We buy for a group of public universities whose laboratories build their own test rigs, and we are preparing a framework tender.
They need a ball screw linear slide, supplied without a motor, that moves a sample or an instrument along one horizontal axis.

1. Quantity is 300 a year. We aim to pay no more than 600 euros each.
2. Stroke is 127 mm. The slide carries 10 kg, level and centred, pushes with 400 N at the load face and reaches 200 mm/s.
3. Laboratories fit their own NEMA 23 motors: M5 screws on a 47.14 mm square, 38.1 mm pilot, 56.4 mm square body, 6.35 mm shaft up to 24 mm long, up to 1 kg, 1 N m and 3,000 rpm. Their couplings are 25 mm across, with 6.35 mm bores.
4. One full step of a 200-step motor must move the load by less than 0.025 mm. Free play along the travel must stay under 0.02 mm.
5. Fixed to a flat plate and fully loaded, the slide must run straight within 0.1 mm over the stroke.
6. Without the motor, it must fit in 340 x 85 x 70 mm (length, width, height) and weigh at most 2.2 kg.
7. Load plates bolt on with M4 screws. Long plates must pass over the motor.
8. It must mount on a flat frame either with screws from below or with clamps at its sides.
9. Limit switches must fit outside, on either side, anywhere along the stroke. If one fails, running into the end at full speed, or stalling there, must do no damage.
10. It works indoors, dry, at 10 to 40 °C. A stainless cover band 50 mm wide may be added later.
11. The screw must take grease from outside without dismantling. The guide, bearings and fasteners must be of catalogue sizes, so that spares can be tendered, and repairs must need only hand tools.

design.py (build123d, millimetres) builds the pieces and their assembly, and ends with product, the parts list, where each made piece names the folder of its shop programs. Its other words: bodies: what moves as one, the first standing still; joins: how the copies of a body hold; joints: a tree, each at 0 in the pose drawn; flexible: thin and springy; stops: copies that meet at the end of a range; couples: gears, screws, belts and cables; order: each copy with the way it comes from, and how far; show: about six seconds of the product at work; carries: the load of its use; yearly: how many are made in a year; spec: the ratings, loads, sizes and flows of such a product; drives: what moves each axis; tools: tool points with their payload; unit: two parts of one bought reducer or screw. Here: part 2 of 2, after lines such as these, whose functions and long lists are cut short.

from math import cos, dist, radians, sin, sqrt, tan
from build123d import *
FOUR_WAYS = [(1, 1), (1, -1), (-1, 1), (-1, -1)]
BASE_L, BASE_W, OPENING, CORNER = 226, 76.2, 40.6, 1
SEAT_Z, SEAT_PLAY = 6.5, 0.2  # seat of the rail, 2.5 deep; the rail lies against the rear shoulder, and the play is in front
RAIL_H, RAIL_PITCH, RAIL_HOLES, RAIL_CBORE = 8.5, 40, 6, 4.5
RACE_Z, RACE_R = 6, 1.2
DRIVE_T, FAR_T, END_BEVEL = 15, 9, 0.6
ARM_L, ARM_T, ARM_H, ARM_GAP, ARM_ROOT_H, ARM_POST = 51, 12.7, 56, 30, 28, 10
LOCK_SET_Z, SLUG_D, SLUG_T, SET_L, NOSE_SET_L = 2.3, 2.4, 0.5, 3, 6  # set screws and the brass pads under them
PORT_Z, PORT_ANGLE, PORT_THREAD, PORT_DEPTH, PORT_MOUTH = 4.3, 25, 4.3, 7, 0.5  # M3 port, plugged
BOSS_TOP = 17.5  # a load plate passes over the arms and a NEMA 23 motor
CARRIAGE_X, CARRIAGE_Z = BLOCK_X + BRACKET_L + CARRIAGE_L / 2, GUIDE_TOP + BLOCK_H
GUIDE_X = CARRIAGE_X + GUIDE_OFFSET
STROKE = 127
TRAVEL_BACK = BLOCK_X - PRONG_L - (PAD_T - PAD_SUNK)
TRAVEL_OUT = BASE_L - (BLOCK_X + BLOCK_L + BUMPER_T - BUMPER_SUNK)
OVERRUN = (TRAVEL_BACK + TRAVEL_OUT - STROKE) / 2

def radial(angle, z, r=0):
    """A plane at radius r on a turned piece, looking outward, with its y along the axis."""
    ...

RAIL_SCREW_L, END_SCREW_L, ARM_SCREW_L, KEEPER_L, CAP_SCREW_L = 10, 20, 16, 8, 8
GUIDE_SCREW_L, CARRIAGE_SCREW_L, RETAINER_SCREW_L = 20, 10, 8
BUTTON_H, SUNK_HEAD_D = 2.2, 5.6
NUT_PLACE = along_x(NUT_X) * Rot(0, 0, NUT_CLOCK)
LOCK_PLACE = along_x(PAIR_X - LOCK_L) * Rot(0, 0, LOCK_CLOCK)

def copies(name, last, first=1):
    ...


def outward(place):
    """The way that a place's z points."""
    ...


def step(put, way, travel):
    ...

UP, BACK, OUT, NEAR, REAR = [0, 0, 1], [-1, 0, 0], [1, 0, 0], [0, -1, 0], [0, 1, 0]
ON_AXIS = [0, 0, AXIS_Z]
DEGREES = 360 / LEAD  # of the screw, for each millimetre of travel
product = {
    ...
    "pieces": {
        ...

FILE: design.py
        "End cap screw": {"bought": f"ISO4762 M2x{CAP_SCREW_L}"},
        "Rail screw": {"bought": f"ISO4762 M4x{RAIL_SCREW_L}"},
        "Drive block screw": {"bought": f"ISO4762 M4x{END_SCREW_L}"},
        "Arm screw": {"bought": f"ISO4762 M4x{ARM_SCREW_L}"},
        "Retainer screw": {"bought": f"ISO10642 M2.5x{RETAINER_SCREW_L}"},
        "Guide screw": {"bought": f"ISO4762 M3x{GUIDE_SCREW_L}"},
        "Carriage screw": {"bought": f"ISO4762 M3x{CARRIAGE_SCREW_L}", "finish": "#606062 steel"},
        "Far plate screw": {"bought": f"ISO7380 M4x{END_SCREW_L}", "finish": "blackened steel"},
        "Keeper screw": {"bought": f"ISO7380 M4x{KEEPER_L}", "finish": "blackened steel"},
        "Set screw": {"bought": f"ISO4026 M3x{SET_L}", "finish": "blackened steel"},
        "Nose set screw": {"bought": f"ISO4026 M3x{NOSE_SET_L}", "finish": "blackened steel"},
        "Grease plug": {"bought": f"ISO4026 M3x{SET_L}", "finish": "blackened steel"},
    },
    "bodies": {
        "base": ["Base-1"],
        "screw": ["Ball screw-1", "Lock nut-1", "Thread pad-1", "Set screw-1", *copies("Fixed bearing inner ring", 2), "Tail bearing inner ring-1", "Circlip-1"],
        "carriage": ["Carriage-1", *copies("Carriage screw", 4), *copies("Dowel", 6, 5), "Nut block-1", *copies("Carriage bumper", 2), *copies("Switch magnet", 2),
                     "Grease nipple-1", "Guide block-1", *copies("Guide end cap", 2), *copies("End cap screw", 4), *copies("Guide screw", 4),
                     "Ball nut-1", "Return insert-1", "Grease plug-1", "Thread pad-2", "Nose set screw-1"],
    },
    "joins": [
        *[[strip, "Base-1", "glue"] for strip in copies("Magnet strip", 2)],
        *[[pin, "Drive block-1", "press"] for pin in copies("Dowel", 4)],
        *[[pin, "Nut block-1", "press"] for pin in copies("Dowel", 6, 5)],
        *[[pin, "Base-1", "press"] for pin in copies("Dowel", 10, 7)],
        ["Tail bearing inner ring-1", "Ball screw-1", "press"],
        ["Circlip-1", "Ball screw-1", "snap"],
        ["Return insert-1", "Ball nut-1", "glue"],  # comes bonded into the nut
        ["Grease nipple-1", "Nut block-1", "press"],
        *[[piece, "Nut block-1", "glue"] for piece in copies("Carriage bumper", 2) + copies("Switch magnet", 2)],
        *[[buffer, "Drive block-1", "glue"] for buffer in copies("Bumper pad", 2)],
    ],
    "joints": [
        {"name": "screw", "type": "hinge", "on": "base", "moves": "screw", "at": ON_AXIS, "axis": OUT, "range": [-TRAVEL_OUT * DEGREES, TRAVEL_BACK * DEGREES]},
        {"name": "travel", "type": "slide", "on": "base", "moves": "carriage", "at": [GUIDE_X, 0, SEAT_Z + RACE_Z], "axis": OUT, "range": [-TRAVEL_BACK, TRAVEL_OUT]},
    ],
    "couples": [{"follows": "travel", "drive": "screw", "ratio": -1 / DEGREES, "between": ["Ball nut-1", "Ball screw-1"], "unit": True}],
    "stops": [
        *[{"joint": "travel", "at": -TRAVEL_BACK, "between": ["Nut block-1", buffer]} for buffer in copies("Bumper pad", 2)],
        *[{"joint": "travel", "at": TRAVEL_OUT, "between": [buffer, "Far plate-1"]} for buffer in copies("Carriage bumper", 2)],
    ],
    "drives": [],  # none: the input shaft is left bare for the user's motor
    "tools": [{"on": "Carriage-1", "at": [CARRIAGE_X, 0, CARRIAGE_Z + BOSS_TOP], "payload_kg": 10}],
    "carries": [{"on": ["Carriage-1"], "newtons": 100}],
    "order": [
        {"put": ["Base-1"]},
        step(copies("Dowel", 8, 7), BACK, 10),
        step(copies("Dowel", 10, 9), OUT, 10),
        step(copies("Magnet strip", 2), UP, 10),
        step(["Guide rail-1"], UP, 50),
        step(copies("Rail screw", RAIL_HOLES), UP, 50),  # with the rail held against the rear shoulder
        # The block comes complete and on its rail; here its pieces are put one by one
        {"group": "guide block", "steps": [
            {"put": ["Guide block-1", *copies("Guide end cap", 2)]},
            step(copies("End cap screw", 2), OUT, 12),
            step(copies("End cap screw", 4, 3), BACK, 12),
        ]},
        step(["@guide block"], OUT, 150),
        {"group": "nut block", "steps": [
            {"put": ["Nut block-1"]},
            step(copies("Dowel", 6, 5), UP, 10),
            step(["Grease nipple-1"], REAR, 8),
            step(["Switch magnet-1"], REAR, 8),
            step(["Switch magnet-2"], NEAR, 8),
            step(copies("Carriage bumper", 2), OUT, 5),
        ]},
        # The nut never leaves its screw: the block comes over the tail and is screwed onto the nose.
        {"group": "spindle", "steps": [
            {"put": ["Ball screw-1", "Ball nut-1", "Return insert-1"]},
            step(["Grease plug-1"], outward(NUT_PLACE * radial(PORT_ANGLE, PORT_Z).location), 8),
            step(["@nut block"], OUT, 180),
            step(["Thread pad-2"], NEAR, 25),
            step(["Nose set screw-1"], NEAR, 25),
        ]},
        step(["@spindle"], BACK, 245),
        step(copies("Guide screw", 4), UP, 35),  # with the ledge held against the guide block
        step(["Carriage-1"], UP, 15),
        step(copies("Carriage screw", 4), UP, 25),
        {"group": "drive end", "steps": [
            {"put": ["Drive block-1"]},
            step(["Fixed bearing outer ring-1", "Fixed bearing inner ring-1"], BACK, 20),
            step(["Fixed bearing outer ring-2", "Fixed bearing inner ring-2"], BACK, 15),
            step(["Bearing retainer-1"], BACK, 10),
            step(copies("Retainer screw", 4), BACK, 15),
            step(copies("Bumper pad", 2), OUT, 5),
            step(copies("Dowel", 4), BACK, 10),
        ]},
        step(["@drive end"], BACK, 55),
        step(copies("Drive block screw", 4), BACK, 80),  # snug; tightened after the lock nut, with the carriage at this end
        step(["Lock nut-1"], BACK, 55),
        step(["Thread pad-1"], outward(LOCK_PLACE * radial(0, 0).location), 35),
        step(["Set screw-1"], outward(LOCK_PLACE * radial(0, 0).location), 35),
        {"group": "tail end", "steps": [
            {"put": ["Far plate-1"]},
            step(["Tail bearing outer ring-1", "Tail bearing inner ring-1"], BACK, 12),
            step(copies("Keeper screw", 2), BACK, 15),
        ]},
        step(["@tail end"], OUT, 30),  # a sleeve through the window presses the inner ring onto its journal
        step(copies("Far plate screw", 4), OUT, 25),  # tightened with the carriage at this end
        step(["Circlip-1"], OUT, 8),
        step(copies("Motor arm", 2), BACK, 15),
        *[{"put": [f"Arm screw-{k + 1}"], "path": [[-ARM_SCREW_L - 1, 0, 0], [0, i * ARM_T, 0]]} for k, (i, _) in enumerate(FOUR_WAYS)],
    ],
    "show": [
        {"move": {"screw": (TRAVEL_BACK - OVERRUN) * DEGREES}, "seconds": 1.5},
        {"move": {"screw": (OVERRUN - TRAVEL_OUT) * DEGREES}, "seconds": 3},
        {"move": {"screw": 0}, "seconds": 1.5},
    ],
    "spec": {"grams": 1700, "size": [ARM_L + DRIVE_T + BASE_L + FAR_T + BUTTON_H, BASE_W, CARRIAGE_Z + BOSS_TOP],
             "work": [{"drive": "screw", "by": "motor", "out": "travel", "travel": STROKE, "newtons": 400, "rated": 1000}],
             "loads": [{"on": "Carriage-1", "newtons": 400, "way": OUT}]},
}
